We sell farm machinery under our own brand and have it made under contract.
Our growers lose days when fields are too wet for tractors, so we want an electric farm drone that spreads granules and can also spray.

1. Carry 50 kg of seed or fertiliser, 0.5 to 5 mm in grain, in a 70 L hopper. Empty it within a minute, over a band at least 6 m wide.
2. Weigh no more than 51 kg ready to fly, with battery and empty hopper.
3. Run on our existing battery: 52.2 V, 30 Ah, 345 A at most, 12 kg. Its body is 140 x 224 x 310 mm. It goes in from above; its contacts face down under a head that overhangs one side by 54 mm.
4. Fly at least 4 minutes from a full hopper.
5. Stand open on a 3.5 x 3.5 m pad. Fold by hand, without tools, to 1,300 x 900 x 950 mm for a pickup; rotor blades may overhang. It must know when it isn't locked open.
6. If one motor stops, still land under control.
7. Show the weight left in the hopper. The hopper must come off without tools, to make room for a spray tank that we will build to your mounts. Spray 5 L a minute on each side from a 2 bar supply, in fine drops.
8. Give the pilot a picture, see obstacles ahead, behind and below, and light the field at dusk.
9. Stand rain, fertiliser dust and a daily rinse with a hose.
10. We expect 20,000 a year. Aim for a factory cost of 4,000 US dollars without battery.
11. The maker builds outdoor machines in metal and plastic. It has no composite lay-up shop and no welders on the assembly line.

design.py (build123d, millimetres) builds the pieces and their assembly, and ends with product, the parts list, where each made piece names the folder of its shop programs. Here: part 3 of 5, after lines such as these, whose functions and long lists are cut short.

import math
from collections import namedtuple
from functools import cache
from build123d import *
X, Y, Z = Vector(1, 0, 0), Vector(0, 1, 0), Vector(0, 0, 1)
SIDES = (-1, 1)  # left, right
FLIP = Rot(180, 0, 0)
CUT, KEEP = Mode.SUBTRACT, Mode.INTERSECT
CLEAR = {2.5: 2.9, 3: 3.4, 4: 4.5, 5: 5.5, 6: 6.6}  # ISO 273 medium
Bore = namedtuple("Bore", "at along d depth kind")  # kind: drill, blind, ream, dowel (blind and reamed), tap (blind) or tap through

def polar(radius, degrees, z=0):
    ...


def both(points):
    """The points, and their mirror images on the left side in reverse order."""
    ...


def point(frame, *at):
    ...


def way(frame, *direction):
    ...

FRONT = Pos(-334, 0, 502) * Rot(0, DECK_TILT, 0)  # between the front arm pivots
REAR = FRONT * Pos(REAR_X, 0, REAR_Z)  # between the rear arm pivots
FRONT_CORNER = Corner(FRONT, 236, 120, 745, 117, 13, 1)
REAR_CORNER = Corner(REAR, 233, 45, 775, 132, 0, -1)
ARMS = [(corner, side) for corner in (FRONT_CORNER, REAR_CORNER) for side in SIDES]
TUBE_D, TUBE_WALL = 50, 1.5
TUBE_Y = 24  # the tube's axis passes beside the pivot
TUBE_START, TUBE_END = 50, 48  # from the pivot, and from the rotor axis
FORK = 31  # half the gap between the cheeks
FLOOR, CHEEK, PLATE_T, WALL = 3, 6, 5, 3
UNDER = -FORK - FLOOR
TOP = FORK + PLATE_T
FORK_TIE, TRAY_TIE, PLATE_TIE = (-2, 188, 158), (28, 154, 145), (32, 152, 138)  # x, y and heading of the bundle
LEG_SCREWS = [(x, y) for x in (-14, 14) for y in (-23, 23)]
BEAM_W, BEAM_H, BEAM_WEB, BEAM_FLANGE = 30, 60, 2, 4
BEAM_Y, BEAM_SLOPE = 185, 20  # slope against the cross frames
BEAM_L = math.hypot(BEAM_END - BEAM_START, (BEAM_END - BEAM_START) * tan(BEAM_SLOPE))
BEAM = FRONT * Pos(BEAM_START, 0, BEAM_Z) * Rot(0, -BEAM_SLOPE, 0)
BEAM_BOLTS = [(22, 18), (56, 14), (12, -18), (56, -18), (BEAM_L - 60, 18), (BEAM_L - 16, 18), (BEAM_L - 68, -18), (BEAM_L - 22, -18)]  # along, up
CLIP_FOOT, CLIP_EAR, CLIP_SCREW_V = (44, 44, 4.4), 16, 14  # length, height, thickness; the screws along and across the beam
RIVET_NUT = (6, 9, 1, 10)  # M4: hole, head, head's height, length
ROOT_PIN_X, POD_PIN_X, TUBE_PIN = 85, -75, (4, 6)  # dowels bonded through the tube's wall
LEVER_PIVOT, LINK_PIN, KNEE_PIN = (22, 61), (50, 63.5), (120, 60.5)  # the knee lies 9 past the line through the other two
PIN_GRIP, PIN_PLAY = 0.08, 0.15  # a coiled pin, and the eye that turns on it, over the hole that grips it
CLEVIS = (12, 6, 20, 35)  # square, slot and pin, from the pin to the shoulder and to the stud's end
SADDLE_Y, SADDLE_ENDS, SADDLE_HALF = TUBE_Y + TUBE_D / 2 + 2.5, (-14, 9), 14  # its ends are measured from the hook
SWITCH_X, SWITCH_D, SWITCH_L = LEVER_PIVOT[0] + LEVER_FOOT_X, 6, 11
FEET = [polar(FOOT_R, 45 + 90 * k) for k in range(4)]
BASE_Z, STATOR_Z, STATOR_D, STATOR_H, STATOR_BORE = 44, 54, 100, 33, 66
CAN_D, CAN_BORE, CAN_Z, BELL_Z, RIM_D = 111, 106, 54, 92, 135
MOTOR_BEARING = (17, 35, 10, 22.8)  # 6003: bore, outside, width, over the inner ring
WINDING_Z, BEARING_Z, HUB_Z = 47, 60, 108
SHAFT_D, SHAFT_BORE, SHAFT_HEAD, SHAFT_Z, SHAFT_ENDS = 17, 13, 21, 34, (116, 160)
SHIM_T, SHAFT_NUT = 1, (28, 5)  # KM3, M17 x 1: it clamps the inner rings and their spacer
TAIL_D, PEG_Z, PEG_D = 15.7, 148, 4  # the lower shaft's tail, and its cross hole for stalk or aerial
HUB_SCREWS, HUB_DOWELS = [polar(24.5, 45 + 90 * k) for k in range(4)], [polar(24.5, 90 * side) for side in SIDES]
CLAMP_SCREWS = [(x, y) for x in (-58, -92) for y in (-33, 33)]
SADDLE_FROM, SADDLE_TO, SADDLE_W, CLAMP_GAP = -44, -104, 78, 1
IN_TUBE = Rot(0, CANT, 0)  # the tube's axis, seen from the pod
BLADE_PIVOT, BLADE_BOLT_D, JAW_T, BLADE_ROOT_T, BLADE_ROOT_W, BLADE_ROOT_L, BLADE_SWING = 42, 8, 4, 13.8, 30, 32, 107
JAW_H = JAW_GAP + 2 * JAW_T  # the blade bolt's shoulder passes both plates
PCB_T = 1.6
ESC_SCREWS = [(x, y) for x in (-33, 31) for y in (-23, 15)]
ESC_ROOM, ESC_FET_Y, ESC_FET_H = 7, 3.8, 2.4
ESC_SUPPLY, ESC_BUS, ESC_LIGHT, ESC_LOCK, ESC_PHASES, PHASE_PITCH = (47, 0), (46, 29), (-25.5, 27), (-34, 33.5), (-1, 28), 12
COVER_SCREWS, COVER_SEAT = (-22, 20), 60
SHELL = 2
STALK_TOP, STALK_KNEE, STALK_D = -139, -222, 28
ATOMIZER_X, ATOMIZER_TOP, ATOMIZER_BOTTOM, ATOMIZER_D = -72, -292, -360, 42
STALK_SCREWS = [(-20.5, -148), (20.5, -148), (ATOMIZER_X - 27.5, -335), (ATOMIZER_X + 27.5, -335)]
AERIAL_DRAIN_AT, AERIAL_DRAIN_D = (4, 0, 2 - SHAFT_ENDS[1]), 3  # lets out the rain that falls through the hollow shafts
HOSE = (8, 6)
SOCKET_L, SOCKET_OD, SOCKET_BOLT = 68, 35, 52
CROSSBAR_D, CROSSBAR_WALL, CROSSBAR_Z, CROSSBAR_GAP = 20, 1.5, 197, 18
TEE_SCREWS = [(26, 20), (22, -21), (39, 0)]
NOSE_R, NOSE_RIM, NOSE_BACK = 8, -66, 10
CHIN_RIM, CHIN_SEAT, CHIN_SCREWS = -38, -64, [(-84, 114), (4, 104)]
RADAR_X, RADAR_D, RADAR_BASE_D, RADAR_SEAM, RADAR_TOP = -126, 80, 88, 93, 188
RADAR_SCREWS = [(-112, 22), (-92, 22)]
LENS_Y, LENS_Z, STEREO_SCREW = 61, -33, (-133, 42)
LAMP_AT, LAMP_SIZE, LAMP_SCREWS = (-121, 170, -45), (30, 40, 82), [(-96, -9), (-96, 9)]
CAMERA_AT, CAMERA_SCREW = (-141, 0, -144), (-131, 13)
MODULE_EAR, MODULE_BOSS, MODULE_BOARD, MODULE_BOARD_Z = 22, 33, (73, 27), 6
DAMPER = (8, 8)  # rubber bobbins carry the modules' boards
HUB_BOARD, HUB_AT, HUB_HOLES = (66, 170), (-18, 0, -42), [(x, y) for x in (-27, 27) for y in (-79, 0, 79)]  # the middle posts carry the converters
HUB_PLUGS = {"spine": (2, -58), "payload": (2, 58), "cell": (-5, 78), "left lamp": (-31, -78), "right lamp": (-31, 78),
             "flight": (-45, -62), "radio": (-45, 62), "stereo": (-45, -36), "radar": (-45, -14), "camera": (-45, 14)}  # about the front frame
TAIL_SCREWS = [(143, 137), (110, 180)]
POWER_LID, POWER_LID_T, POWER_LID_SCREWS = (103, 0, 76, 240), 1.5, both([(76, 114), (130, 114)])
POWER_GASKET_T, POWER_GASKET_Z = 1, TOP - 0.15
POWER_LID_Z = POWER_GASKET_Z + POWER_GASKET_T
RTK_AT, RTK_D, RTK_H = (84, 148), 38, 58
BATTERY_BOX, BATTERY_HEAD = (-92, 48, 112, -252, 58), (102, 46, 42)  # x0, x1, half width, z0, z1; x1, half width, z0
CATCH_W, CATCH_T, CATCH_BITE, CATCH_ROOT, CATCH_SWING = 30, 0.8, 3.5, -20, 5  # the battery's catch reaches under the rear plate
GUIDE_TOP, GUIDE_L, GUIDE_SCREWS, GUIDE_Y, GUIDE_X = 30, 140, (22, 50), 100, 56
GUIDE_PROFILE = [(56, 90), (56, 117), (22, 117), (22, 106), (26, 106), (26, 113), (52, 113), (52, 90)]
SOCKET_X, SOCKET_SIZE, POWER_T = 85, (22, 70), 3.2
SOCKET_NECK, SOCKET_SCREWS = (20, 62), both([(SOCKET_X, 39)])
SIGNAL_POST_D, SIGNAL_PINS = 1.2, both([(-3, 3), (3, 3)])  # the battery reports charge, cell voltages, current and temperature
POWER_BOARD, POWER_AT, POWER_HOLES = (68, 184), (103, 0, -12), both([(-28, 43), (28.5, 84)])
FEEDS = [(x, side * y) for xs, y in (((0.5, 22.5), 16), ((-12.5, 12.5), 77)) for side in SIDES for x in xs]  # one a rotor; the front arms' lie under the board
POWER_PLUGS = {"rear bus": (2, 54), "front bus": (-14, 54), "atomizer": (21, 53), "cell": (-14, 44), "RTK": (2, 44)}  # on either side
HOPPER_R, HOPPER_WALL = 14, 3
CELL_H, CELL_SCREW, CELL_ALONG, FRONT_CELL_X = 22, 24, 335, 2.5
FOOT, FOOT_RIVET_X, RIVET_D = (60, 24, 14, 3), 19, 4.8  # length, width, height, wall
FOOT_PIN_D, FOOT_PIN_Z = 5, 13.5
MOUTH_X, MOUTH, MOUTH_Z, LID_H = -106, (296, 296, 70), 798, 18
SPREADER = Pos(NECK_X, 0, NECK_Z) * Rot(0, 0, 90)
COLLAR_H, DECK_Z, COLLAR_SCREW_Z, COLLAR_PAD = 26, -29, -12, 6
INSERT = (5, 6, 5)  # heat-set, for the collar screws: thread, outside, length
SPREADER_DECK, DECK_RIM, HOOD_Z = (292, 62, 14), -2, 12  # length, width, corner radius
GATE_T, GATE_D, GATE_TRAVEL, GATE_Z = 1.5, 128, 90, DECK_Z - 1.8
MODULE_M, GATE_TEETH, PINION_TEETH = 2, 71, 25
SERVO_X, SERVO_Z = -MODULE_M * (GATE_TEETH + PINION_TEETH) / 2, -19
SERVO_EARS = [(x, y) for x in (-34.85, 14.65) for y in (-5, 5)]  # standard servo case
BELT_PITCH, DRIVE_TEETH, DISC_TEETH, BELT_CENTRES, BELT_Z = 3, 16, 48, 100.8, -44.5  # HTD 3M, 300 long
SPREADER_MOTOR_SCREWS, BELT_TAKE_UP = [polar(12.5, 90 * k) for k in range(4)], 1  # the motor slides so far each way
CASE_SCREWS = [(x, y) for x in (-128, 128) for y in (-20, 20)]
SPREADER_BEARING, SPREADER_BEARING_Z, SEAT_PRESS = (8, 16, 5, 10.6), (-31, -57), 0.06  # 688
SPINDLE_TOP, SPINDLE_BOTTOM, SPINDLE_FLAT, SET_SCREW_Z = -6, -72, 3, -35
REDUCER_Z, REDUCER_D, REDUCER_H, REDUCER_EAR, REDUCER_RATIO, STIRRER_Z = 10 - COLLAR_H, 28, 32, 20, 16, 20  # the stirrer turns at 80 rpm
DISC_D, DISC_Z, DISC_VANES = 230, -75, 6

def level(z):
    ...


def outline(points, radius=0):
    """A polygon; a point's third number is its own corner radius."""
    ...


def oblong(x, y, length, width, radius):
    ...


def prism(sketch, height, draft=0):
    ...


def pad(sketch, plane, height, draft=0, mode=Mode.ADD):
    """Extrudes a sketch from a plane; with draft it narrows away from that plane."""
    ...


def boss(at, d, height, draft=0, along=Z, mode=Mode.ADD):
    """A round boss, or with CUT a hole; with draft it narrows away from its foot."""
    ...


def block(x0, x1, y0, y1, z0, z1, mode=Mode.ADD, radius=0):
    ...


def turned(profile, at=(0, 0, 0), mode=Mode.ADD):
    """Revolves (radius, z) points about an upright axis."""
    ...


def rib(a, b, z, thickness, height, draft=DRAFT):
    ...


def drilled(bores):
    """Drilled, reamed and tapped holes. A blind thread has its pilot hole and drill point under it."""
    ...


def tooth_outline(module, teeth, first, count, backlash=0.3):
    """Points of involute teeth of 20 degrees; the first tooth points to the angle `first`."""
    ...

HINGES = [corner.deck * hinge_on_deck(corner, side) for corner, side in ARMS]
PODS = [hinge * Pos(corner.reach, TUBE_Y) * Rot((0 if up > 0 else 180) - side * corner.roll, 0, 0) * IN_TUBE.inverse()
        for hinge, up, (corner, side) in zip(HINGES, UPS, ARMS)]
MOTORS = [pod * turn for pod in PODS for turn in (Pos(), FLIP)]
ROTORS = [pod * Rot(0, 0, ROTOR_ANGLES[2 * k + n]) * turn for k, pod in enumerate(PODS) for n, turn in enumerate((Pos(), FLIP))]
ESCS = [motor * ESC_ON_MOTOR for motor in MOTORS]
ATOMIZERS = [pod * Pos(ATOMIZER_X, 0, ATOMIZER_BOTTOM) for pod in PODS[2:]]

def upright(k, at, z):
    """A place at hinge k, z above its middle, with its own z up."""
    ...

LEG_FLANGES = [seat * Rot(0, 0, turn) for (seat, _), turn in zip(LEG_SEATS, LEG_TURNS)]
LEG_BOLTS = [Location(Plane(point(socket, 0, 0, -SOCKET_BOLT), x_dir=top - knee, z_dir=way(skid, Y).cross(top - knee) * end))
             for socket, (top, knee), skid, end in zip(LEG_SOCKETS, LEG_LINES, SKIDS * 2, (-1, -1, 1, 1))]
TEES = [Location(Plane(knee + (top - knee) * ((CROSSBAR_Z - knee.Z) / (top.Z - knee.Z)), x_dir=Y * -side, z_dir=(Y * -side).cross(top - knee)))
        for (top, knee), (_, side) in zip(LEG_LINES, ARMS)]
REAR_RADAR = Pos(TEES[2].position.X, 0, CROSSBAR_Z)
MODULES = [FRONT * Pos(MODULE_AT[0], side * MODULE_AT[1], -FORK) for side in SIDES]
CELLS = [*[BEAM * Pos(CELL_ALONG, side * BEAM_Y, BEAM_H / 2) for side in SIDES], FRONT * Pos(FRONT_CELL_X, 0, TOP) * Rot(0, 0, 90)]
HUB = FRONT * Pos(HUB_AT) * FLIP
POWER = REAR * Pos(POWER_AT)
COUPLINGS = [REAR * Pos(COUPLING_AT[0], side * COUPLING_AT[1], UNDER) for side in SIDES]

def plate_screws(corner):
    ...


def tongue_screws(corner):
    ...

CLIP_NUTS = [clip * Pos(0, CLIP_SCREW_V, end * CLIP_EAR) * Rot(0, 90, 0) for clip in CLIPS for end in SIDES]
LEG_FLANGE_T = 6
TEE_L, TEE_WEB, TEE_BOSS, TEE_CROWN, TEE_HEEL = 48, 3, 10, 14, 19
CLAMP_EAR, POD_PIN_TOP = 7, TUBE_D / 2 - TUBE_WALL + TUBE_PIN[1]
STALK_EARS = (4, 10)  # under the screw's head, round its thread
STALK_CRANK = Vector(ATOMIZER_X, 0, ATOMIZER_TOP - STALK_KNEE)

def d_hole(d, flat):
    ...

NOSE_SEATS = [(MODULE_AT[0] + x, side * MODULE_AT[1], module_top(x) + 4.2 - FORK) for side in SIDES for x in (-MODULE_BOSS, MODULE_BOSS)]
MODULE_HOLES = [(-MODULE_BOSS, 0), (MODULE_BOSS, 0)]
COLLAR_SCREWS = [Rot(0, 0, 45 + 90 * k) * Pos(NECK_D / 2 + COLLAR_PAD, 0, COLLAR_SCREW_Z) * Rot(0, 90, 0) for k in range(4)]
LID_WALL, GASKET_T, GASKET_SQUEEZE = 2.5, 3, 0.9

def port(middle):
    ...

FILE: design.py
def make_gate():
    """Drawn open. Its toothed sector meshes with the servo's pinion."""
    count = round(GATE_TRAVEL * GATE_TEETH / 360) + 4
    first = 180 + 360 / GATE_TEETH * (2 - count)
    with BuildPart() as gate:
        with BuildSketch():
            Circle(GATE_D / 2)
            Polygon((0, 0), *tooth_outline(MODULE_M, GATE_TEETH, first, count), align=None)
            Circle(11.15, mode=CUT)
            for middle in (90, 270):
                add(port(middle), mode=CUT)
        extrude(amount=GATE_T)
    return gate.part


PINION_Z, PINION_T, SPLINE_D, SPLINE_END = DECK_Z - 0.3, 4.5, 5.9, SERVO_Z - 12.9


def make_gate_pinion():
    with BuildPart() as pinion:
        with BuildSketch(level(PINION_Z)):
            Polygon(*tooth_outline(MODULE_M, PINION_TEETH, 180 / PINION_TEETH, PINION_TEETH), align=None)
            Circle(CLEAR[3] / 2, mode=CUT)
        extrude(amount=-PINION_T)
        boss((0, 0, PINION_Z), SPLINE_D, SPLINE_END - PINION_Z, mode=CUT)  # 25-tooth servo spline
        turned([(6, PINION_Z - PINION_T), (16, PINION_Z - PINION_T), (15.8, PINION_Z - 2.5), (6.2, PINION_Z - 2.5)], mode=CUT)
    return pinion.part


SPINDLE_D, STIRRER_T, DISC_HUB = SPREADER_BEARING[0], 2, 10
SPINDLE_BORES = [Bore((0, 0, SPINDLE_BOTTOM), Z, 4, 10, "tap")]
SPINDLE_FLATS = [(SPINDLE_TOP - 6, SPINDLE_TOP), (SPINDLE_BOTTOM, SPINDLE_BOTTOM + DISC_HUB), (SET_SCREW_Z - 3, SET_SCREW_Z + 3)]


def make_spindle():
    with BuildPart() as spindle:
        boss((0, 0, SPINDLE_BOTTOM), SPINDLE_D, SPINDLE_TOP - SPINDLE_BOTTOM)
        chamfer(spindle.edges().filter_by(GeomType.CIRCLE), 0.4)
        for z0, z1 in SPINDLE_FLATS:
            block(SPINDLE_FLAT, 5, -5, 5, z0, z1, CUT)
        drilled(SPINDLE_BORES)
    return spindle.part


def make_stirrer():
    with BuildPart() as stirrer:
        with BuildSketch():
            add(outline([(*tuple(Vector(x, y).rotate(Axis.Z, 120 * k))[:2], r) for k in range(3) for x, y, r in ((42, -4, 3), (42, 4, 3), (6, 10.4, 6))]))
            add(d_hole(SPINDLE_D + 0.1, SPINDLE_FLAT + 0.05), mode=CUT)
        extrude(amount=STIRRER_T)
    return stirrer.part


def make_spreader_disc():
    """Its hub keeps the lower bearing's ring on the spindle, so that the belt case comes off without a puller."""
    top, ring = SPINDLE_BOTTOM, SPREADER_BEARING_Z[1] - 0.2
    with BuildPart() as disc:
        turned([(0, DISC_Z), (DISC_D / 2, DISC_Z), (DISC_D / 2 - 0.2, top), (7.3, top), (7, top + DISC_HUB - 1), (5.3, ring), (0, ring)])
        add([rib(tuple(polar(22, 360 * k / DISC_VANES + 25))[:2], tuple(polar(DISC_D / 2 - 3, 360 * k / DISC_VANES))[:2], top, 2.6, 12) for k in range(DISC_VANES)])
        pad(d_hole(SPINDLE_D + 0.1, SPINDLE_FLAT + 0.05), level(top), DISC_HUB, mode=CUT)
        boss((0, 0, top + DISC_HUB - 1), SPINDLE_D + 0.1, DISC_HUB, mode=CUT)
        boss((0, 0, DISC_Z), CLEAR[4], 4, mode=CUT)
    return disc.part


# ======== Bought parts ========

CAP_HEADS = {3: (5.5, 3, 2.5), 4: (7, 4, 3), 5: (8.5, 5, 4), 6: (10, 6, 5)}  # ISO 4762: across, high, key
BUTTON_HEADS = {3: (5.7, 1.65, 2), 4: (7.6, 2.2, 2.5), 5: (9.5, 2.75, 3)}  # ISO 7380
PAN_HEADS = {2.9: (5.5, 2.4), 3.5: (6.6, 2.9)}
NUT_WASHER = (6.4, 12, 1.6)  # ISO 7089 M6
NUTS = {4: (7, 3.2, 5), 5: (8, 4.7, 6.2), 6: (10, 5.2, 7)}  # ISO 10511: across flats, hexagon, overall


def hex_socket(key, top, depth):
    pad(hexagon(key), level(top), -depth, mode=CUT)


def make_screw(name):
    standard, size = name.split()
    d, length = map(float, size.lstrip("M").split("x"))
    with BuildPart() as screw:
        if standard == "TAPPING":
            across, high = PAN_HEADS[d]
            turned([(0, -length), (0.1 * d, -length), (d / 2, 0.8 * d - length), (d / 2, 0), (across / 2, 0), (across / 2, 0.58 * high), (across / 3, high), (0, high)])
            hex_socket(0.6 * d, high, high / 2)
        else:
            across, high, key = (CAP_HEADS if standard == "ISO4762" else BUTTON_HEADS)[d]
            crown = [(across / 2, 0.9 * high), (0.45 * across, high)] if standard == "ISO4762" else [(across / 2, 0.25 * high), (0.3 * across, high)]
            turned([(0, -length), (d / 2, -length), (d / 2, 0), (across / 2, 0), *crown, (0, high)])
            hex_socket(key, high, 0.55 * high)
    return screw.part


def make_washer_screw(d, length):
    """A button head screw with a captive washer, about the washer's underside."""
    with BuildPart() as screw:
        add(Pos(0, 0, 1) * make_screw(f"ISO7380 M{d}x{length}"))
        boss((0, 0, 0), 12, 1)
    return screw.part


def make_nut(d, thin=0):
    flats, high, overall = NUTS[d]
    with BuildPart() as nut:
        pad(hexagon(flats), Plane.XY, thin or high)
        if not thin:
            boss((0, 0, high), 0.93 * flats, overall - high, 15)
        boss((0, 0, 0), d, overall, mode=CUT)
    return nut.part


def make_ring(bore, outside, height):
    with BuildPart() as ring:
        with BuildSketch():
            Circle(outside / 2)
            Circle(bore / 2, mode=CUT)
        extrude(amount=height)
    return ring.part


def make_pin(d, length):
    with BuildPart() as pin:
        boss((0, 0, 0), d, length)
        chamfer(pin.edges().filter_by(GeomType.CIRCLE), d / 10)
    return pin.part


def make_bearing_ring(bearing, outer):
    bore, outside, width, parting = bearing
    return make_ring(parting + 0.1, outside, width) if outer else make_ring(bore, parting, width)


SPACER_L, OUTER_SPACER, INNER_SPACER = HUB_Z - BEARING_Z - 2 * MOTOR_BEARING[2], (34.92, 1.5), (20, 1.4)  # tube and wall; 34.92 is 1 3/8 in
# Both spacers are ground to length together, so that the clamped bearings share the load.


def spacer(d, wall):
    return make_ring(d - 2 * wall, d, SPACER_L)


def make_outer_spacer():
    return spacer(*OUTER_SPACER)


def make_inner_spacer():
    return spacer(*INNER_SPACER)


def make_shaft_nut():
    across, high = SHAFT_NUT
    with BuildPart() as nut:
        turned([(SHAFT_D / 2, 0), (across / 2 - 2, 0), (across / 2, 1.2), (across / 2, high), (SHAFT_D / 2, high)])
        with PolarLocations(across / 2, 4):
            Box(4, 4, 3 * high, mode=CUT)
    return nut.part


def make_shoulder_screw():
    r = (BLADE_BOLT_D - 0.03) / 2  # ISO 7379, f9
    with BuildPart() as screw:
        turned([(0, -11), (3, -11), (3, 0), (r, 0), (r, JAW_H), (6.5, JAW_H), (6.5, JAW_H + 5), (6, JAW_H + 5.5), (0, JAW_H + 5.5)])
        hex_socket(4, JAW_H + 5.5, 3.3)
    return screw.part


def make_dog_screw():
    """ISO 4028 M5 x 6, about its shoulder."""
    with BuildPart() as screw:
        turned([(0, -1.25), (1.75, -1.25), (1.75, 0), (2.5, 0), (2.5, 4.75), (0, 4.75)])
        hex_socket(2.5, 4.75, 2)
    return screw.part


def make_blind_rivet():
    """About the underside of its head; the legs that spread behind the hopper's wall are drawn straight"""
    r, grip = RIVET_D / 2, FOOT[3] + HOPPER_WALL
    with BuildPart() as rivet:
        turned([(0, -1.4), (3, -1.4), (4.75, -0.4), (4.75, 0), (r, 0), (r, grip + 4), (0, grip + 4)])
    return rivet.part


def make_ball_lock_pin():
    """About the shoulder of its handle; the two balls are drawn as a bead"""
    r, grip = FOOT_PIN_D / 2, FOOT[1] + 0.3
    with BuildPart() as pin:
        turned([(0, -grip - 6), (r - 0.6, -grip - 6), (r, -grip - 5), (r, -grip - 2), (r + 0.35, -grip - 0.6), (r + 0.35, -grip), (r, -grip), (r, 0),
                (5.5, 0), (5.5, 3), (4, 6), (4, 13), (6.5, 16), (6.5, 18), (2.5, 18), (2.5, 21), (0, 21)])
    return pin.part


def make_board_damper():
    across, high = DAMPER
    with BuildPart() as damper:
        turned([(1.5, 0), (across / 2, 0), (across / 2, high), (1.5, high), (1.5, high + 6), (0, high + 6), (0, 5.5), (1.5, 5.5)])
    return damper.part


def make_eye_bolt():
    with BuildPart() as bolt:
        boss((0, 0, -3), 12, 6)  # DIN 444, M5 x 30
        boss((0, 0, 0), 5, -30, along=X)
        boss((0, 0, -3), 5 + PIN_PLAY, 6, mode=CUT)
    return bolt.part


def make_clevis():
    square, slot, shoulder, tip = CLEVIS
    with BuildPart() as clevis:
        pad(outline(both([(-7, square / 2, 4), (shoulder, square / 2, 1)])), level(-square / 2), square)
        boss((shoulder, 0, 0), 6, tip - shoulder, along=X)
        block(-8, square, -square, square, -slot / 2, slot / 2, CUT)
        boss((0, 0, -square), slot, 2 * square, mode=CUT)
    return clevis.part


def make_rivet_nut():
    """The collar that folds up behind the wall is left out"""
    hole, head, high, length = RIVET_NUT
    with BuildPart() as nut:
        turned([(2, -length), (hole / 2, -length), (hole / 2, 0), (head / 2, 0), (head / 2, high), (2.35, high), (2.35, 4.5 - length), (2, 4.5 - length)])
    return nut.part


def make_insert():
    thread, outside, length = INSERT
    with BuildPart() as insert:
        boss((0, 0, 0), outside, -length)
        boss((0, 0, 0), thread, -length, mode=CUT)
    return insert.part


def make_cable_bush():
    with BuildPart() as bush:
        turned([(5, -1, 0.8), (7.5, -1), (7.5, 0), (6, 0), (6, 4.5), (5, 4.5)])
    return bush.part


def make_arm_tube(corner):
    with BuildPart() as tube:
        boss((TUBE_START, TUBE_Y, 0), TUBE_D, corner.reach - TUBE_START - TUBE_END, along=X)
        boss((0, TUBE_Y, 0), TUBE_D - 2 * TUBE_WALL, corner.reach, along=X, mode=CUT)
        boss((ROOT_PIN_X, TUBE_Y, -30), TUBE_PIN[0] + 0.05, 60, mode=CUT)
        boss((SWITCH_X, TUBE_Y, 0), SWITCH_D + 0.1, 30, along=Y, mode=CUT)
        for roll in (-corner.roll, 180 + corner.roll):  # the pod's pin, on a right and on a left arm
            boss((corner.reach + POD_PIN_X, TUBE_Y, 0), TUBE_PIN[0] + 0.1, 30, along=Z.rotate(Axis.X, roll), mode=CUT)
    return tube.part


def make_stator():
    with BuildPart() as stator:
        with BuildSketch(level(STATOR_Z)):
            Circle(STATOR_D / 2)
            Circle(STATOR_BORE / 2, mode=CUT)
            with PolarLocations(STATOR_D / 2, 36):
                Rectangle(4, 2, mode=CUT)
        extrude(amount=STATOR_H)
        turned([(38, WINDING_Z), (47, WINDING_Z), (47, STATOR_Z + STATOR_H + 3.5), (38, STATOR_Z + STATOR_H + 3.5)])  # end turns
    return stator.part


def make_magnet_can():
    with BuildPart() as can:
        with BuildSketch(level(STATOR_Z)):
            with PolarLocations(STATOR_D / 2 + 2, 42):
                Rectangle(3, 6.4)
        extrude(amount=STATOR_H)
        add(Pos(0, 0, CAN_Z) * make_ring(CAN_BORE, CAN_D, BELL_Z - CAN_Z))
    return can.part


def make_lock_switch():
    with BuildPart() as switch:
        boss((SWITCH_X, SADDLE_Y - 0.5, 0), SWITCH_D, -SWITCH_L, along=Y)
    return switch.part


LIGHT_FROM, LIGHT_L, LIGHT_T = SADDLE_TO - 3, 34, 9


def make_arm_light():
    with BuildPart() as light:
        block(LIGHT_FROM, LIGHT_FROM - LIGHT_L, -15, 15, -10, -TUBE_D / 2 - LIGHT_T, radius=4)
        boss((0, 0, 0), TUBE_D + 0.1, -200, along=X, mode=CUT)
    return light.part


def make_rod_aerial():
    with BuildPart() as aerial:
        seat = TAIL_D / 2 + 0.05
        turned([(seat, STALK_TOP), (12, STALK_TOP), (11, -160), (6.5, -172), (5, -245, 3), (0, -245), (0, -SHAFT_ENDS[1]), (seat, -SHAFT_ENDS[1])])
        boss((0, 0, -PEG_Z), 5, 15, along=Y, mode=CUT)
        boss(AERIAL_DRAIN_AT, AERIAL_DRAIN_D, 15, along=X - Z, mode=CUT)
    return aerial.part


ATOMIZER_H = 56


def make_atomizer_motor():
    with BuildPart() as motor:
        turned([(3.05, -2.5), (17, -2.5), (17, 0), (ATOMIZER_D / 2, 0), (ATOMIZER_D / 2, ATOMIZER_H, 2), (0, ATOMIZER_H), (0, 20), (3.05, 20)])
        boss((9, 0, -3), HOSE[1], ATOMIZER_H + 4, mode=CUT)  # the liquid's passage
    return motor.part


def make_atomizer_shaft():
    with BuildPart() as shaft:
        boss((0, 0, -2.5), 6, 22.45)
        pad(d_hole(6, 2.25), level(-10), 7.5)
        boss((0, 0, -10), 3, 8, mode=CUT)
    return shaft.part


def make_radar():
    r, base = RADAR_D / 2, RADAR_BASE_D / 2
    with BuildPart() as radar:
        turned([(0, 0), (base, 0), (base, 45), (r + 1.3, RADAR_SEAM - 5), (r + 0.6, RADAR_SEAM - 4.5), (r + 0.6, RADAR_SEAM - 3.5), (r + 1.6, RADAR_SEAM - 3), (r + 1.6, RADAR_SEAM, 1),
                (4.05, RADAR_SEAM), (4.05, RADAR_SEAM - 15), (0, RADAR_SEAM - 15)], (RADAR_X, 0, 0))
        for side in SIDES:  # sunk panels
            pad(oblong(0, 62, 11, 28, 2), Plane(Pos(RADAR_X, 0) * Rot(0, 0, 180 + 50 * side) * Location(Plane.YZ.offset(r))), 6, mode=CUT)
        pad(oblong(-102, 0, 36, 58, 5), level(-FORK), FORK + 2)
        for at in both(RADAR_SCREWS):
            boss((*at, -FORK), 4, 10, mode=CUT)
    return radar.part


def make_radar_dome():
    r = RADAR_D / 2
    with BuildPart() as dome:
        turned([(r, RADAR_SEAM), (r - 1, RADAR_TOP, 6), (0, RADAR_TOP), (0, RADAR_TOP - 2), (r - 3, RADAR_TOP - 2, 4), (r - 2, RADAR_SEAM)], (RADAR_X, 0, 0))
    return dome.part


def make_radar_array():
    with BuildPart() as array:
        boss((RADAR_X, 0, RADAR_SEAM - 14.95), 8, 22)
        block(RADAR_X - 5, RADAR_X + 5, -32, 32, RADAR_SEAM + 4, RADAR_TOP - 10)
    return array.part


def make_stereo_bar():
    with BuildPart() as bar:
        pad(oblong(0, LENS_Z, 2 * LENS_Y + 26, 26, 12), Plane.YZ.offset(-151.5), 11)
        for side in SIDES:
            boss((-151.5, side * LENS_Y, LENS_Z), 18, -10.5, 9, X)
            boss((-162, side * LENS_Y, LENS_Z), 10, 1.5, 45, X, CUT)
            boss((-151.5, side * LENS_Y / 2, LENS_Z), 12, 3, along=X, mode=CUT)  # its own screws, in their wells
            boss((-148.5, side * LENS_Y / 2, LENS_Z), 7.5, -2, 30, X)
            block(-143, STEREO_SCREW[0] + 5, side * STEREO_SCREW[1] - 5, side * STEREO_SCREW[1] + 5, -FORK, 4 - FORK)
            boss((STEREO_SCREW[0], side * STEREO_SCREW[1], -FORK), CLEAR[3], 4, mode=CUT)
    return bar.part


LAMP_LENSES = [(LAMP_AT[0] - LAMP_SIZE[0] / 2, 0, LAMP_AT[2] + z) for z in (-20, 20)]


def make_lamp():
    (x, _, z), (depth, width, height) = LAMP_AT, LAMP_SIZE
    with BuildPart() as lamp:
        pad(oblong(0, z, width, height, 7), Plane.YZ.offset(x - depth / 2), depth)
        chamfer(lamp.faces().sort_by(Axis.X)[0].edges(), 3)
        pad(oblong(0, z, width - 11, height - 11, 4), Plane.YZ.offset(x - depth / 2), 0.8, mode=CUT)  # the window lies sunk in its bezel
        add(Plane.YZ.offset(x - 4) * (prism(oblong(0, z, width + 2, height + 2, 7), 0.8) - prism(oblong(0, z, width - 1.2, height - 1.2, 6.4), 0.8)), mode=CUT)  # seam
        block(x, LAMP_SCREWS[0][0] + 5, -14, 14, -FORK, 4 - FORK)
        for at in LAMP_SCREWS:
            boss((*at, -FORK), CLEAR[3], 4, mode=CUT)
        for at in LAMP_LENSES:
            boss(at, 20, 4, along=X, mode=CUT)
    return lamp.part


def make_lamp_lens():
    with BuildPart() as lens:
        turned([(0, 0), (10, 0), (10, 2), (6, 4, 8), (0, 4.5)])
    return lens.part


def make_camera_gimbal():
    x, _, z = CAMERA_AT
    with BuildPart() as gimbal:
        pad(outline([(-139, UNDER), (-122, UNDER), (-122, z + 28), (x - 12, z + 28), (-178, -92, 3), (-182, NOSE_RIM - 2), (-139, NOSE_RIM - 2)]), Plane.XZ.offset(-22), 44)
        block(x - 16, x + 20, -27, 38, z + 26, z + 32, radius=2)
        pad(oblong(x, z + 6, 30, 50, 12), Plane.XZ.offset(20), 7)
        pad(oblong(x, z + 4, 42, 52, 20), Plane.XZ.offset(-20), -24)  # tilt motor
        boss((x, -25, z), 8.1, 50, along=Y, mode=CUT)
        for at in both([CAMERA_SCREW]):
            boss((*at, UNDER), 4, -10, mode=CUT)
    return gimbal.part


def make_camera():
    with BuildPart() as camera:
        block(-18, 17, -19.9, 19.9, -17, 17, radius=5)
        pad(oblong(0, 0, 26, 22, 5), Plane.YZ.offset(-18), -4)
        boss((-22, 0, 0), 15, 2, 45, X, CUT)
        boss((0, -24.9, 0), 8, 49.8, along=Y)
    return camera.part


REAR_RADAR_SCREWS = [(x, 0) for x in (-16, 16)]


def make_rear_radar():
    with BuildPart() as radar:
        pad(outline([(-22, 0.5), (22, 0.5), (40, 20, 4), (40, 62, 6), (-4, 62, 6), (-22, 20, 4)]), Plane.XZ.offset(-36), 72)
        boss((0, -40, 0), CROSSBAR_D, 80, along=Y, mode=CUT)
        for at in REAR_RADAR_SCREWS:
            boss((*at, 0), 4, 10.5, mode=CUT)
    return radar.part


def make_radar_strap():
    with BuildPart() as strap:
        boss((0, -15, 0), CROSSBAR_D + 6, 30, along=Y)
        split(bisect_by=level(-0.5), keep=Keep.BOTTOM)
        pad(oblong(0, 0, 46, 30, 4), level(-0.5), -WALL)
        boss((0, -20, 0), CROSSBAR_D, 40, along=Y, mode=CUT)
        for at in REAR_RADAR_SCREWS:
            boss((*at, 0), CLEAR[4], -4, mode=CUT)
    return strap.part


def make_rtk_aerial():
    with BuildPart() as aerial:
        turned([(0, 0), (RTK_D / 2 - 1, 0), (RTK_D / 2 - 1, 36), (RTK_D / 2 - 4, RTK_H, 3), (0, RTK_H)])
        for x in (-12, 12):
            boss((x, 0, 0), 3, 8, mode=CUT)
    return aerial.part


def make_load_cell():
    with BuildPart() as cell:
        pad(oblong(0, 0, 2 * CELL_SCREW + 12, 26, 4), Plane.XY, 5)
        pad(oblong(0, 0, 36, 26, 3), Plane.XY, 6.5)
        pad(oblong(0, 0, 26, 15, 4), Plane.XY, CELL_H - FOOT[3])
        chamfer(cell.faces().sort_by(Axis.Z)[-1].edges(), 1)
        boss((0, -10, FOOT_PIN_Z), FOOT_PIN_D + 0.8, 20, along=Y, mode=CUT)
        for side in SIDES:
            boss((side * CELL_SCREW, 0, 0), CLEAR[4], 5, mode=CUT)
    return cell.part


BLADES_Y = (-24, -14, 14, 24)  # contact blades of the battery socket
GUIDE_PLAY, CONTACT_FLOAT = 0.2, 1  # each way: the battery's sprung contacts, which aren't drawn, float further than its guides let it move
CATCH_X = GUIDE_X - 0.5


def make_battery():
    (x0, x1, half, z0, z1), (head_x, head_half, head_z) = BATTERY_BOX, BATTERY_HEAD
    middle = (x0 + x1) / 2
    (rib_x0, rib_y), (rib_x1, _) = GUIDE_PROFILE[3:5]
    flank = [(GUIDE_PLAY + 5, z0 - 1), (GUIDE_PLAY, z0 + 25), (GUIDE_PLAY, GUIDE_TOP)]  # the groove for the guide opens in a funnel
    groove = outline([(rib_x0 - gap, z) for gap, z in flank] + [(rib_x1 + gap, z) for gap, z in flank[::-1]])
    with BuildPart() as battery:
        block(x0, x1, -half, half, z0, z1, radius=8)
        block(x1 - 30, head_x, -head_half, head_half, head_z, z1 + 10, radius=4)
        pad(outline([(x0 + 12, z1 - 2), (x0 + 18, z1 + 30, 8), (x1 - 26, z1 + 30, 8), (x1 - 20, z1 - 2), (x1 - 30, z1 - 2), (x1 - 35, z1 + 22, 3), (x0 + 27, z1 + 22, 3), (x0 + 22, z1 - 2)]),
            Plane.XZ.offset(-13), 26)  # handle
        boss((middle, 60, z1), 16, 1.5)  # power button
        for side in SIDES:
            pad(groove, Plane.XZ.offset(-side * (rib_y - GUIDE_PLAY)), -side * 10, mode=CUT)
            for x in range(x0 + 16, 10, 14):  # cooling flutes
                block(x, x + 7, side * (half - 3), side * 120, z0 + 25, -10, CUT)
        for y in BLADES_Y:
            pad(oblong(SOCKET_X, y, 16 + 2 * CONTACT_FLOAT, 2 + 2 * CONTACT_FLOAT, 0.5), level(head_z), 16, mode=CUT)
        for x, y in SIGNAL_PINS:
            boss((SOCKET_X + x, y, head_z), 2 + 2 * CONTACT_FLOAT, 10, mode=CUT)
        block(CATCH_X - 13, CATCH_X + 14, -CATCH_W / 2 - 0.5, CATCH_W / 2 + 0.5, 20, 80, CUT)  # room for the thumb
    return battery.part


def make_battery_catch():
    """A bent strip on the battery's back. The thumb draws it toward the handle; its ramp lets the battery drop in."""
    half = CATCH_T / 2
    back, leg, nose, ledge = BATTERY_BOX[1] + half, CATCH_X - half, GUIDE_X + CATCH_BITE - half, FORK - 0.6 - half
    with BuildPart() as catch:
        with BuildSketch(Plane.XZ):
            with BuildLine():
                FilletPolyline((back, CATCH_ROOT - 16), (back, CATCH_ROOT), (leg, ledge - 12), (nose, ledge - 2), (nose, ledge), (leg, ledge), (leg, 73), (leg + 4, 77), radius=1)
                offset(amount=half)
            make_face()
        extrude(amount=CATCH_W / 2, both=True)
    return catch.part


def make_battery_socket():
    foot = POWER_AT[2] + POWER_T
    with BuildPart() as socket:
        pad(oblong(SOCKET_X, 0, 16, SOCKET_SIZE[1] - 6, 2), level(foot), 2)
        pad(oblong(SOCKET_X, 0, *SOCKET_SIZE, 4), level(foot + 2), FORK - 2 - foot)
        for flange in ((28, 72), (10, 88)):
            pad(oblong(SOCKET_X, 0, *flange, 4), level(POWER_GASKET_Z), -8)
        pad(oblong(SOCKET_X, 0, *SOCKET_NECK, 4), level(FORK), BATTERY_HEAD[2] - 0.5 - FORK)
        for y in BLADES_Y:
            block(SOCKET_X - 8, SOCKET_X + 8, y - 1, y + 1, 0, BATTERY_HEAD[2] + 14)
        chamfer(socket.edges().group_by(Axis.Z)[-1], 0.8)
        for x, y in SIGNAL_PINS:
            boss((SOCKET_X + x, y, FORK), 2, BATTERY_HEAD[2] + 8 - FORK)
        for at in SOCKET_SCREWS:
            boss((*at, POWER_GASKET_Z), 3, -7, mode=CUT)
    return socket.part


def hexagon(flats):
    with BuildSketch() as sketch:
        RegularPolygon(flats / 2, 6, major_radius=False)
    return sketch.sketch


def make_payload_socket():
    """Push-pull socket with an M16 x 1.5 neck; the plug goes 7 in."""
    with BuildPart() as socket:
        turned([(0, -14), (4.1, -14), (4.1, -7), (6, -7), (6, -14), (7.5, -14), (7.5, -4), (8, -4), (8, 12), (0, 12)])
        pad(hexagon(19), Plane.XY, -4)
    return socket.part


def make_hose_coupling():
    """Shuts itself while the spray tank is off; the hose is pushed into its M16 x 1.5 neck."""
    with BuildPart() as coupling:
        turned([(0, -20), (7, -20), (7, -4), (8, -4), (8, 12), (0, 12)])
        pad(hexagon(19), Plane.XY, -4)
        boss((0, 0, -20), HOSE[1], 32, mode=CUT)
    return coupling.part


def make_bulkhead_nut():
    with BuildPart() as nut:
        pad(hexagon(19), Plane.XY, 3)
        boss((0, 0, 0), 16, 3, mode=CUT)
    return nut.part


def make_servo():
    """Output down, about the underside of its ears."""
    with BuildPart() as servo:
        pad(oblong(-10.1, 0, 40.4, 20, 1.5), level(-7.5), 36.7)
        pad(oblong(-10.1, 0, 54.5, 19, 1.5), Plane.XY, 2.5)
        boss((0, 0, -7.5), 13, -1.6)
        boss((0, 0, -10), SPLINE_D + 0.1, 8, mode=CUT)
        for at in SERVO_EARS:
            boss((*at, 0), 4.4, 2.5, mode=CUT)
    return servo.part


def make_reducer_case():
    with BuildPart() as case:
        turned([(4.05, 0), (REDUCER_D / 2, 0), (REDUCER_D / 2, REDUCER_H - 3), (8, REDUCER_H), (4.05, REDUCER_H)])
        pad(oblong(0, 0, 2 * REDUCER_EAR + 10, 12, 5), Plane.XY, 3)
        boss((0, 0, 0), 14.1, 12.05, mode=CUT)
        for end in SIDES:
            boss((end * REDUCER_EAR, 0, 0), 3.9, 3, mode=CUT)
    return case.part


def make_reducer_input():
    with BuildPart() as hub:
        boss((0, 0, REDUCER_Z + 0.5), 14, 11.5)
        boss((0, 0, REDUCER_Z), SPINDLE_D + 0.04, SPINDLE_FLATS[0][0] + 0.5 - REDUCER_Z, mode=CUT)
        pad(d_hole(SPINDLE_D + 0.04, SPINDLE_FLAT + 0.02), level(REDUCER_Z), SPINDLE_TOP + 0.5 - REDUCER_Z, mode=CUT)
    return hub.part


def make_reducer_output():
    with BuildPart() as shaft:
        boss((0, 0, STIRRER_Z), SPINDLE_D, REDUCER_Z + 12.1 - STIRRER_Z)
        pad(d_hole(SPINDLE_D, SPINDLE_FLAT), level(STIRRER_Z), STIRRER_T)
        boss((0, 0, STIRRER_Z + STIRRER_T), 4, -11, mode=CUT)
    return shaft.part


SPREADER_MOTOR = (50, 35)


def make_spreader_motor():
    with BuildPart() as motor:
        turned([(2.55, 0), (SPREADER_MOTOR[0] / 2, 0), (SPREADER_MOTOR[0] / 2, SPREADER_MOTOR[1], 4), (0, SPREADER_MOTOR[1]), (0, 20), (2.55, 20)])
        for at in SPREADER_MOTOR_SCREWS:
            boss(at, 3, 7, mode=CUT)
    return motor.part


def make_spreader_motor_shaft():
    with BuildPart() as shaft:
        boss((0, 0, PULLEY_TOP), 5, 19.95 - COLLAR_H - PULLEY_TOP)
        pad(d_hole(5, 2), level(PULLEY_BOTTOM), PULLEY_TOP - PULLEY_BOTTOM)
    return shaft.part


def pulley_radius(teeth):
    return teeth * BELT_PITCH / (2 * math.pi) - 0.38  # HTD 3M, over the teeth


PULLEY_TOP, PULLEY_BOTTOM = SPREADER_BEARING_Z[0], SPREADER_BEARING_Z[1] + 5


def make_pulley(teeth, bore, hub):
    r = pulley_radius(teeth)
    with BuildPart() as pulley:
        turned([(bore / 2, PULLEY_TOP), (5.2, PULLEY_TOP), (5.2, PULLEY_TOP - 1), (hub / 2, PULLEY_TOP - 1), (hub / 2, BELT_Z + 6.3), (r + 2, BELT_Z + 6.3), (r + 2, BELT_Z + 5.1),
                (r, BELT_Z + 5.1), (r, BELT_Z - 5.1), (r + 2, BELT_Z - 5.1), (r + 2, BELT_Z - 6.3), (5.2, BELT_Z - 6.3), (5.2, PULLEY_BOTTOM), (bore / 2, PULLEY_BOTTOM)])
        with Locations((0, 0, BELT_Z)), PolarLocations(r, teeth):
            Box(2.4, 1.8, 10.2, mode=CUT)
        boss((0, 0, SET_SCREW_Z), 3, hub, along=Y, mode=CUT)
    return pulley.part


def make_belt():
    """Its teeth are left out"""
    def loop(grow):
        big, small = pulley_radius(DISC_TEETH) + grow, pulley_radius(DRIVE_TEETH) + grow
        angle = math.degrees(math.acos((big - small) / BELT_CENTRES))
        far = X * BELT_CENTRES
        with BuildSketch() as sketch:
            with BuildLine():
                ThreePointArc(polar(big, angle), (-big, 0), polar(big, -angle))
                Line(polar(big, -angle), far + polar(small, -angle))
                ThreePointArc(far + polar(small, -angle), far + X * small, far + polar(small, angle))
                Line(far + polar(small, angle), polar(big, angle))
            make_face()
        return sketch.sketch

    with BuildPart() as belt:
        pad(loop(1.2), level(BELT_Z - 4.5), 9)
        pad(loop(0), level(BELT_Z - 4.5), 9, mode=CUT)
    return belt.part


# ======== Screws: standard and places ========

TO_MINUS_Y = Rot(90, 0, 0)
BEAMS = [BEAM * Pos(0, side * BEAM_Y, 0) for side in SIDES]
LAMPS = [FRONT * Pos(0, side * LAMP_AT[1], 0) for side in SIDES]
RTKS = [REAR * Pos(RTK_AT[0], side * RTK_AT[1], TOP) for side in SIDES]
FOOT_PINS = [cell * Pos(0, side * FOOT[1] / 2, FOOT_PIN_Z) * Rot(-90 * side, 0, 0) for cell, side in zip(CELLS, SIDES)]
MODULE_BOARDS = [module * Pos(0, 0, MODULE_BOARD_Z) for module in MODULES]
SERVO = SPREADER * Pos(SERVO_X, 0, SERVO_Z)
DISC_DRIVE = SPREADER * Pos(BELT_CENTRES, 0, 0)
SPINDLE = SPREADER * Rot(0, 0, 90)  # its flats face the set screw
GASKET_Z = MOUTH_Z - GASKET_SQUEEZE
LID = Pos(MOUTH_X, 0, GASKET_Z + GASKET_T)
SCREWS = {
    "Beam bolt": ("ISO4762 M6x40", [BEAM * Pos(x, side * (BEAM_Y + BEAM_W / 2), z) * Rot(-90 * side, 0, 0) for side in SIDES for x, z in BEAM_BOLTS]),
    "Plate screw": ("ISO4762 M4x14", [corner.deck * Pos(*at, TOP) for corner in (FRONT_CORNER, REAR_CORNER) for at in plate_screws(corner)]),
    "Tongue screw": ("ISO4762 M6x20", [corner.deck * Pos(*at, TOP) for corner in (FRONT_CORNER, REAR_CORNER) for at in tongue_screws(corner)]),
    "Socket screw": ("ISO4762 M5x16", [corner.deck * flange * Pos(*at, -LEG_FLANGE_T) * FLIP for (corner, _), flange in zip(ARMS, LEG_FLANGES) for at in LEG_SCREWS]),
    "Leg bolt": ("ISO4762 M4x45", [bolt * Pos(0, 0, SOCKET_OD / 2) for bolt in LEG_BOLTS]),
    "Tee screw": ("TAPPING 3.5x13", [tee * Pos(*at, TEE_WEB) for tee in TEES for at in TEE_SCREWS[:2]]),
    "Crossbar screw": ("TAPPING 3.5x32", [tee * Pos(*TEE_SCREWS[2], TEE_CROWN) for tee in TEES]),
    "Clip screw": ("ISO7380 M4x14", [nut * Pos(0, 0, CLIP_FOOT[2]) for nut in CLIP_NUTS]),
    "Guide screw": ("ISO7380 M5x12", [REAR * Pos(GUIDE_X - 4, side * GUIDE_Y, GUIDE_TOP - z) * Rot(0, -90, 0) for side in SIDES for z in GUIDE_SCREWS]),
    "Cell screw": ("ISO4762 M4x10", [cell * Pos(side * CELL_SCREW, 0, 5) for cell in CELLS for side in SIDES]),
    "Lever bolt": ("ISO4762 M5x75", [upright(k, LEVER_PIVOT, TOP) for k in range(4)]),

    "Clamp screw": ("ISO4762 M5x20", [pod * IN_TUBE * Pos(*at, CLAMP_GAP / 2 + CLAMP_EAR) for pod in PODS for at in CLAMP_SCREWS]),
    "Motor screw": ("ISO4762 M5x30", [motor * Pos(foot + Z * (BASE_Z + 3)) for motor in MOTORS for foot in FEET]),
    "Carrier screw": ("ISO4762 M4x35", [rotor * Pos(at + Z * (HUB_Z + JAW_H)) for rotor in ROTORS for at in HUB_SCREWS]),
    "Controller screw": ("ISO4762 M3x16", [esc * Pos(*at, PCB_T + ESC_ROOM + SHELL) for esc in ESCS for at in ESC_SCREWS]),
    "Pod screw": ("ISO7380 M3x8", [motor * Pos(x, -COVER_SEAT - SHELL, 0) * TO_MINUS_Y for motor in MOTORS for x in COVER_SCREWS]),
    "Stalk screw": ("TAPPING 2.9x13", [pod * Pos(x, -STALK_EARS[0], z) * TO_MINUS_Y for pod in PODS[2:] for x, z in STALK_SCREWS]),
    "Atomizer screw": ("ISO7380 M3x8", [atomizer * Pos(0, 0, -12) * FLIP for atomizer in ATOMIZERS]),
    "Power board screw": ("ISO7380 M3x8", [POWER * Pos(*at, POWER_T) for at in POWER_HOLES]),
    "Power lid screw": ("ISO7380 M3x8", [REAR * Pos(*at, POWER_LID_Z + POWER_LID_T) for at in POWER_LID_SCREWS + SOCKET_SCREWS]),
    "Board screw": ("ISO7380 M3x6", [*[HUB * Pos(*at, PCB_T) for at in HUB_HOLES], *[board * Pos(*at) * FLIP for board in MODULE_BOARDS for at in MODULE_HOLES]]),
    "Shelf screw": ("ISO4762 M3x8", [*[module * Pos(0, side * MODULE_EAR, WALL) for module in MODULES for side in SIDES], *[FRONT * Pos(*at, 4 - FORK) for at in both([STEREO_SCREW])],
                                     *[lamp * Pos(*at, 4 - FORK) for lamp in LAMPS for at in LAMP_SCREWS]]),
    "Radar screw": ("ISO4762 M4x10", [FRONT * Pos(*at, UNDER) * FLIP for at in both(RADAR_SCREWS)]),
    "Camera screw": ("ISO4762 M4x10", [FRONT * Pos(*at, -FORK) for at in both([CAMERA_SCREW])]),
    "Strap screw": ("ISO4762 M4x12", [REAR_RADAR * Pos(*at, -0.5 - WALL) * FLIP for at in REAR_RADAR_SCREWS]),
    "RTK screw": ("ISO7380 M3x12", [rtk * Pos(x, 0, -PLATE_T) * FLIP for rtk in RTKS for x in (-12, 12)]),
    "Cover screw": ("ISO7380 M3x8", [*[FRONT * Pos(at) * Pos(0, 0, SHELL) for at in NOSE_SEATS], *[REAR * Pos(*at, TOP + SHELL) for at in both(TAIL_SCREWS)]]),
    "Chin screw": ("ISO7380 M3x8", [FRONT * Pos(*at, CHIN_SEAT - SHELL) * FLIP for at in both(CHIN_SCREWS)]),
    "Collar screw": ("ISO4762 M5x10", [SPREADER * at for at in COLLAR_SCREWS]),
    "Drive screw": ("ISO7380 M3x8", [DISC_DRIVE * Pos(at + Z * DECK_Z) * FLIP for at in SPREADER_MOTOR_SCREWS]),
    "Servo screw": ("TAPPING 3.5x9.5", [SERVO * Pos(*at, 2.5) for at in SERVO_EARS]),
    "Reducer screw": ("TAPPING 3.5x13", [SPREADER * Pos(end * REDUCER_EAR, 0, REDUCER_Z + 3) for end in SIDES]),
    "Pinion screw": ("ISO7380 M3x6", [SPREADER * Pos(SERVO_X, 0, PINION_Z - PINION_T) * FLIP]),
    "Case screw": ("TAPPING 3.5x13", [SPREADER * Pos(*at, DECK_Z - 3) * FLIP for at in CASE_SCREWS]),
    "Hood screw": ("TAPPING 3.5x13", [SPREADER * Pos(*at, HOOD_Z + SHELL) for at in CASE_SCREWS]),
}


def copies(part, places, own=Pos()):
    return [place * own * part for place in places]


def screws(name):
    standard, places = SCREWS[name]
    return copies(make_screw(standard), places)


# ======== Wiring ========

CORNERS = ("front left", "front right", "rear left", "rear right")
LIGHTS = [f"{name} light-{n}" for name in ("Front", "Rear") for n in (1, 2)]
HUB_REFS = {name: f"J{n + 1}" for n, name in enumerate(HUB_PLUGS)}
POWER_REFS = [{name: f"J{21 + 10 * n + k}" for k, name in enumerate(POWER_PLUGS)} for n in (0, 1)]
BUS = ["+12V", "GND", "CANH", "CANL"]
SPINE, FLIGHT_LINES = ["VNOSE", *BUS, "VAUX", "VSPREAD", "GND"], [*BUS, "GND", "LIGHT", "GATE", "+12V_AUX"]
PAYLOAD = ["VSPREAD", *BUS[1:], "+12V_AUX", "GND", "GATE"]
MOTOR_BUS = ["MCANH", "MCANL"]
THROTTLES = [*MOTOR_BUS, "GND", *[f"PWM{m + 1}" for m in range(8)], "GND"]
VIDEO = ["USB_DP", "USB_DM", "GND"]
JACKET_D = {(2, 26): 2, (3, 28): 2.4, (4, 26): 2.3, (4, 28): 2.4, (6, 26): 2.8, (8, 26): 3.1, (12, 28): 3.6, (4, 24): 2.8, (3, 22): 3, (4, 20): 3.9, (7, 20): 4.8, (8, 20): 5.2}  # by cores and gauge
COLOURS = {"GND": "black", "CANH": "yellow", "CANL": "green", "MCANH": "yellow", "MCANL": "green", "LAMP": "black", "GATE": "white", "LIGHT": "violet", "+12V_AUX": "orange",
           "VNOSE": "brown", "VAUX": "grey", "VSPREAD": "violet", "LOCK": "blue", "PWM": "white", "USB_DP": "green", "USB_DM": "white"}


def command_lines(m):
    """From the power board to one speed controller: the motor bus, and its own throttle line into an optocoupler."""
    return [*MOTOR_BUS, f"PWM{m + 1}>PWM", "GND>RETURN"]


def plug(board, ref, **words):
    return {"board": board, "ref": ref, **words}


def end(copy, frame, at, out, by="lead", **words):
    return {"on": copy, "by": by, "at": point(frame, *at), "out": way(frame, out), **words}


def hold(frame, at, along, **words):
    return {"at": point(frame, *at), "along": way(frame, *along), **words}


def led(frame, *points, side=1):
    """Where the fitter leads a run; on the left side mirrored."""
    return [point(frame, x, side * y, z) for x, y, z in points]


def cable(nets, a, b, gauge, amps, first=1):
    """A jacketed cable from pin `first` onward of end a, to pin 1 onward of end b. amps: of its supply cores, or by net."""
    if not isinstance(amps, dict):
        amps = {net: amps for net in nets if net[0] in "+V" or net in ("GND", "LAMP")}
    cores = [[net, str(first + n), str(n + 1), COLOURS.get(net) or COLOURS.get(net[:3], "red"), amps.get(net, 0.05)] for n, net in enumerate(nets)]
    make = "screened twisted-pair PTFE cable" if gauge == 28 else "PTFE cable"
    return {"kind": f"{len(nets)}xAWG{gauge} {make}", "d": JACKET_D[len(nets), gauge], "from": a, "to": b, "cores": cores}


def lead(name, after, start, unit, points, nets=BUS, amps=0.3, gauge=26, **holds):
    return {"name": name, "after": after, "ends": {"board": start | {"keyed": "length and label"}, "unit": unit}, "holds": holds,
            "runs": [["board", *points, "unit"]], "cables": [cable(nets, "board", "unit", gauge, amps)]}


def slot_tie(copy, deck, tie, side, z, head=1, **words):
    """A tie through two slots; head: the side of the bundle on which it is closed."""
    x, y, heading = tie
    return hold(deck, (x, side * y, z), polar(head, side * heading), tie=copy, **words)


def taped(copy, frame, at, along, side=1):
    return hold(frame, (at[0], side * at[1], at[2]), (along[0], side * along[1], along[2]), by="tape", on=copy)


def arm_harness(k):
    (corner, side), pod, hinge, n = ARMS[k], PODS[k], HINGES[k], k % 2
    front = k < 2
    ends = {"bus": plug("Power board-1", POWER_REFS[n]["front bus" if front else "rear bus"], keyed="length and label")}
    holds = {"tray": slot_tie("Rear frame-1", REAR, TRAY_TIE, side, 7.5 - FORK) if front else slot_tie("Rear plate-1", REAR, PLATE_TIE, side, FORK - 8.5, side, after="@rear plate"),
             "mount": hold(pod, (SADDLE_FROM + 2, 0, -5), X, tie=f"Motor mount-{k + 1}"), "fan": hold(pod, (16, 0, 0), X)}
    runs, cores, cables = [["bus", 150 if front else 140, *led(REAR, (92, 72, 16), (76, 112, 2 if front else 18), side=side), "tray"], ["mount", 61, "fan"]], [], []
    for m, deck in enumerate(("upper", "lower"), 2 * k):
        controller = f"Speed controller-{m + 1}"
        ends |= {f"{deck} feed": plug("Power board-1", f"J{11 + m}", keyed="all alike"), f"{deck} supply": plug(controller, "J1"), f"{deck} bus": plug(controller, "J3", keyed="all alike")}
        runs += [[f"{deck} feed", ((145, 165) if front else (85, 110))[m % 2], *led(REAR, (POWER_AT[0] + FEEDS[m][0] - 8, *((100, -20) if front else (128, 0))), side=side), "tray"],
                 ["fan", 46, f"{deck} supply"], ["fan", 52, f"{deck} bus"]]
        cores += [["VBAT", f"{deck} feed.2", f"{deck} supply.1", "AWG10 silicone red", 38], ["GND", f"{deck} feed.1", f"{deck} supply.2", "AWG10 silicone black", 38]]
        cables.append(cable(command_lines(m), "bus", f"{deck} bus", 28, 0.05, 1 + 4 * (m % 2)))
    in_arm = led(hinge, (10, 32, 0), (50, 30, 0), *[(x, TUBE_Y, 14 * (-1) ** j) for j, x in enumerate(range(110, corner.reach - 90, 70))])  # the slack for folding lies in the tube
    if front:
        ends |= {"radio": plug("Radio board-1", f"J{n + 2}", keyed="length and label", exit=way(FRONT, -X)),
                 "aerial": end(f"Rod aerial-{k + 1}", pod, (0, 0, -SHAFT_ENDS[1]), Z, "SMA", fitted_in_place=True)}
        holds["fork"] = slot_tie("Front frame-1", FRONT, FORK_TIE, side, 7.5 - FORK)
        runs += [{"via": ["tray", 585, *led(REAR, (-5, 182, -20), side=side), *led(BEAM, (BEAM_L - 30, BEAM_Y, 2), (60, BEAM_Y, 0), side=side), "fork"], "cover": "braid"},
                 {"via": ["fork", (870, 915)[n], *in_arm, "mount"], "cover": "braid"},
                 ["radio", (420, 270)[n], *led(FRONT, (-98, 75 + 6 * side, -36), (-80, 75, -46), (-62, side * 100, -48)), *led(FRONT, (-30, 126, -42), (-36, 138, -18), (-39, 160, -10), (-26, 174, -12), (4, 174, -16), (17, 178, -18), side=side), "fork"],
                 ["mount", 225, *led(pod, (-8, 0, -14), (0, 0, -40)), "aerial"]]
        cables.append({"kind": "coax", "d": 1.4, "from": "radio", "to": "aerial", "amps": 0.1})
    else:
        motor, atomizer = f"Atomizer motor-{n + 1}", ATOMIZERS[n]
        ends |= {"spray feed": plug("Power board-1", POWER_REFS[n]["atomizer"], keyed="length and label"), "pump": end(f"Hose coupling-{n + 1}", COUPLINGS[n], (0, 0, 12), Z, "fitting"),
                 "atomizer": end(motor, atomizer, (-2, 0, ATOMIZER_H), Z, "JST PH 4", row=way(pod, Y), fitted_in_place=True),
                 "nozzle": end(motor, atomizer, (9, 0, ATOMIZER_H), Z, "fitting")}
        holds["stalk"] = hold(pod, (-14, 0, STALK_KNEE - 14), STALK_CRANK)
        runs += [{"via": ["tray", (865, 860)[n], *led(REAR, (18, 182, 12), side=side), *in_arm, "mount"], "cover": "braid"},
                 ["spray feed", 155, *led(REAR, (120, 72, 24), (90, 118, 20), side=side), "tray"], ["pump", 140, *led(REAR, (116, 144, 18), (75, 136, 21), side=side), "tray"],
                 {"via": ["mount", 265, *led(pod, (-9, 0, -13), (0, 0, -40), (0, 0, -200)), "stalk"], "cover": "tape"}, ["stalk", 100, "atomizer"], ["stalk", 90, "nozzle"]]
        cables.append(cable([f"VSPRAY{n + 1}", *BUS[1:]], "spray feed", "atomizer", 24, 1.8))
        cables.append({"kind": "PU hose", "d": HOSE[0], "from": "pump", "to": "nozzle"})
    return {"name": f"{CORNERS[k]} arm", "after": "@module 2" if front else f"@atomizer {n + 1}", "ends": ends, "holds": holds, "runs": runs, "wires": cores, "cables": cables}


def phase_leads(m):
    return {"name": f"phases {m + 1}", "after": f"@case {m + 1}", "runs": [["winding", 27, "bridge"]],
            "ends": {"winding": end(f"Stator-{m + 1}", MOTORS[m], (ESC_PHASES[0], -43, WINDING_Z), -Z, row=way(MOTORS[m], X), pitch=PHASE_PITCH), "bridge": plug(f"Speed controller-{m + 1}", "J2")},
            "wires": [[net, f"winding.{n}", f"bridge.{n}", f"AWG12 silicone {colour}", 36] for n, (net, colour) in enumerate(zip("UVW", ("blue", "yellow", "orange")), 1)]}


def light_lead(k):
    return lead(f"{CORNERS[k]} light", LIGHTS[k], plug(f"Speed controller-{2 * k + 2}", "J4"), end(LIGHTS[k], PODS[k] * IN_TUBE, (LIGHT_FROM, 0, -30), X),
                [110, *led(PODS[k], (-36, 44, -29), (-52, 34, -32), (-80, 6, -30))], BUS[:2], 0.1)


def lock_lead(k):
    """Inside the tube, from the switch under the lever to the arm's upper speed controller."""
    hinge, wall = HINGES[k], SADDLE_Y - SWITCH_L + 2
    return lead(f"{CORNERS[k]} lock", f"Lock sensor-{k + 1}", plug(f"Speed controller-{2 * k + 1}", "J5", fitted_in_place=True), end(f"Lock sensor-{k + 1}", hinge, (SWITCH_X + SWITCH_D / 2, wall, 0), X),
                [(635, 605, 635, 665)[k], *led(PODS[k], (-33, 0, 32), (-42, 4, 19), (-60, 4, 20)), *led(hinge, *[(x, wall + 2, 0) for x in (ARMS[k][0].reach - 130, SWITCH_X + 40)])], ["LOCK", "GND"], 0.05)


def hub(name):
    return plug("Hub board-1", HUB_REFS[name])


def side_leads(n):
    side, name, power = SIDES[n], ("left", "right")[n], {name: plug("Power board-1", ref) for name, ref in POWER_REFS[n].items()}
    module = ("flight", "radio")[n]
    return [
        lead(f"{name} lamp", "Camera gimbal-1", hub(f"{name} lamp"), end(f"Lamp-{n + 1}", LAMPS[n], (-112, -side * LAMP_SIZE[1] / 2, -50), Y * -side),
             [140, *led(FRONT, (-36, 84, -64), (-70, 96, -58), (-104, 112, -50), side=side)], ["+12V_AUX", "LAMP"], 0.7),
        lead(f"{module} module", "@module 2", hub(module), plug(f"{module.title()} board-1", "J1"), [100, *led(FRONT, (-56, 64, -70), (-88, 72, -58), side=side)], (FLIGHT_LINES, BUS)[n]),
        lead(f"{name} RTK", "Stereo camera-1", power["RTK"], end(f"RTK aerial-{n + 1}", RTKS[n], (0, 0, 0), -Z, "JST GH 4", row=way(REAR, X)),
             [175, *led(REAR, (108, 54, 20), (134, 90, 20), (100, 132, 14), side=side)]),
        lead(f"{name} load cell", "Stereo camera-1", power["cell"], end(f"Load cell-{n + 1}", CELLS[n], (0, 0, 0), -Z),
             [145, *led(REAR, (84, 56, 16), (70, 115, 6), side=side), "wall", 235, *led(REAR, (10, 168, -6), (-8, 178, -6), side=side),
              *led(BEAM, (BEAM_L - 20, BEAM_Y - 8, 24), (CELL_ALONG + 14, BEAM_Y, 18), side=side)], wall=taped("Rear frame-1", REAR, (52, 158, -6), (-1, 0, 0), side))]


HARNESSES = [
    *map(arm_harness, range(4)), *map(phase_leads, range(8)), *map(light_lead, range(4)), *map(lock_lead, range(4)), *side_leads(0), *side_leads(1),
    lead("spine", "Hub board-1", plug("Power board-1", "J2", amps=7), hub("spine") | {"amps": 7},
         [290, *led(REAR, (122, -36, 24), (138, -90, 10), (105, -152, -14), (56, -152, -14)), "rear", 535, *led(REAR, (-22, -194, -25)), *led(BEAM, (BEAM_L - 40, -BEAM_Y - 9, -10), (30, 9 - BEAM_Y, -10)), "front", 215,
          *led(FRONT, (-18, -173, -4), (-33, -160, -4), (-26, -138, -16), (-20, -122, -44), (-12, -95, -78), (0, -66, -80))], SPINE, {"VSPREAD": 5.8, "GND": 3.6, "+12V": 0.7, "VNOSE": 0.8, "VAUX": 0.8}, 20,
         rear=taped("Rear frame-1", REAR, (6, -190, 3 - FORK), (-3, -1, 0)), front=taped("Front frame-1", FRONT, (8, -174, -8), (-1, 0, 0))),
    lead("throttles", "Stereo camera-1", plug("Power board-1", "J4"), plug("Flight board-1", "J2"),
         [265, *led(REAR, (114, -46, 18), (126, -95, 20), (100, -144, 6), (56, -146, 6)), "rear", 520, *led(BEAM, (BEAM_L - 40, 9 - BEAM_Y, 9), (70, 9 - BEAM_Y, 6)), "front", 250,
          *led(FRONT, (-18, -173, 10), (-34, -160, 10), (-32, -134, -10), (-33, -124, -42), (-64, -100, -66), (-100, -80, -64))], THROTTLES, 0.05, 28,
         rear=taped("Rear frame-1", REAR, (-14, -173, -4), (-3, 0, -1)), front=taped("Front frame-1", FRONT, (8, -173, 4), (-1, 0, 0))),
    lead("video", "Radar base-1", plug("Radio board-1", "J4"), end("Camera gimbal-1", FRONT, (-130, 22, -58), Y), [90], VIDEO, 0.05, 28),
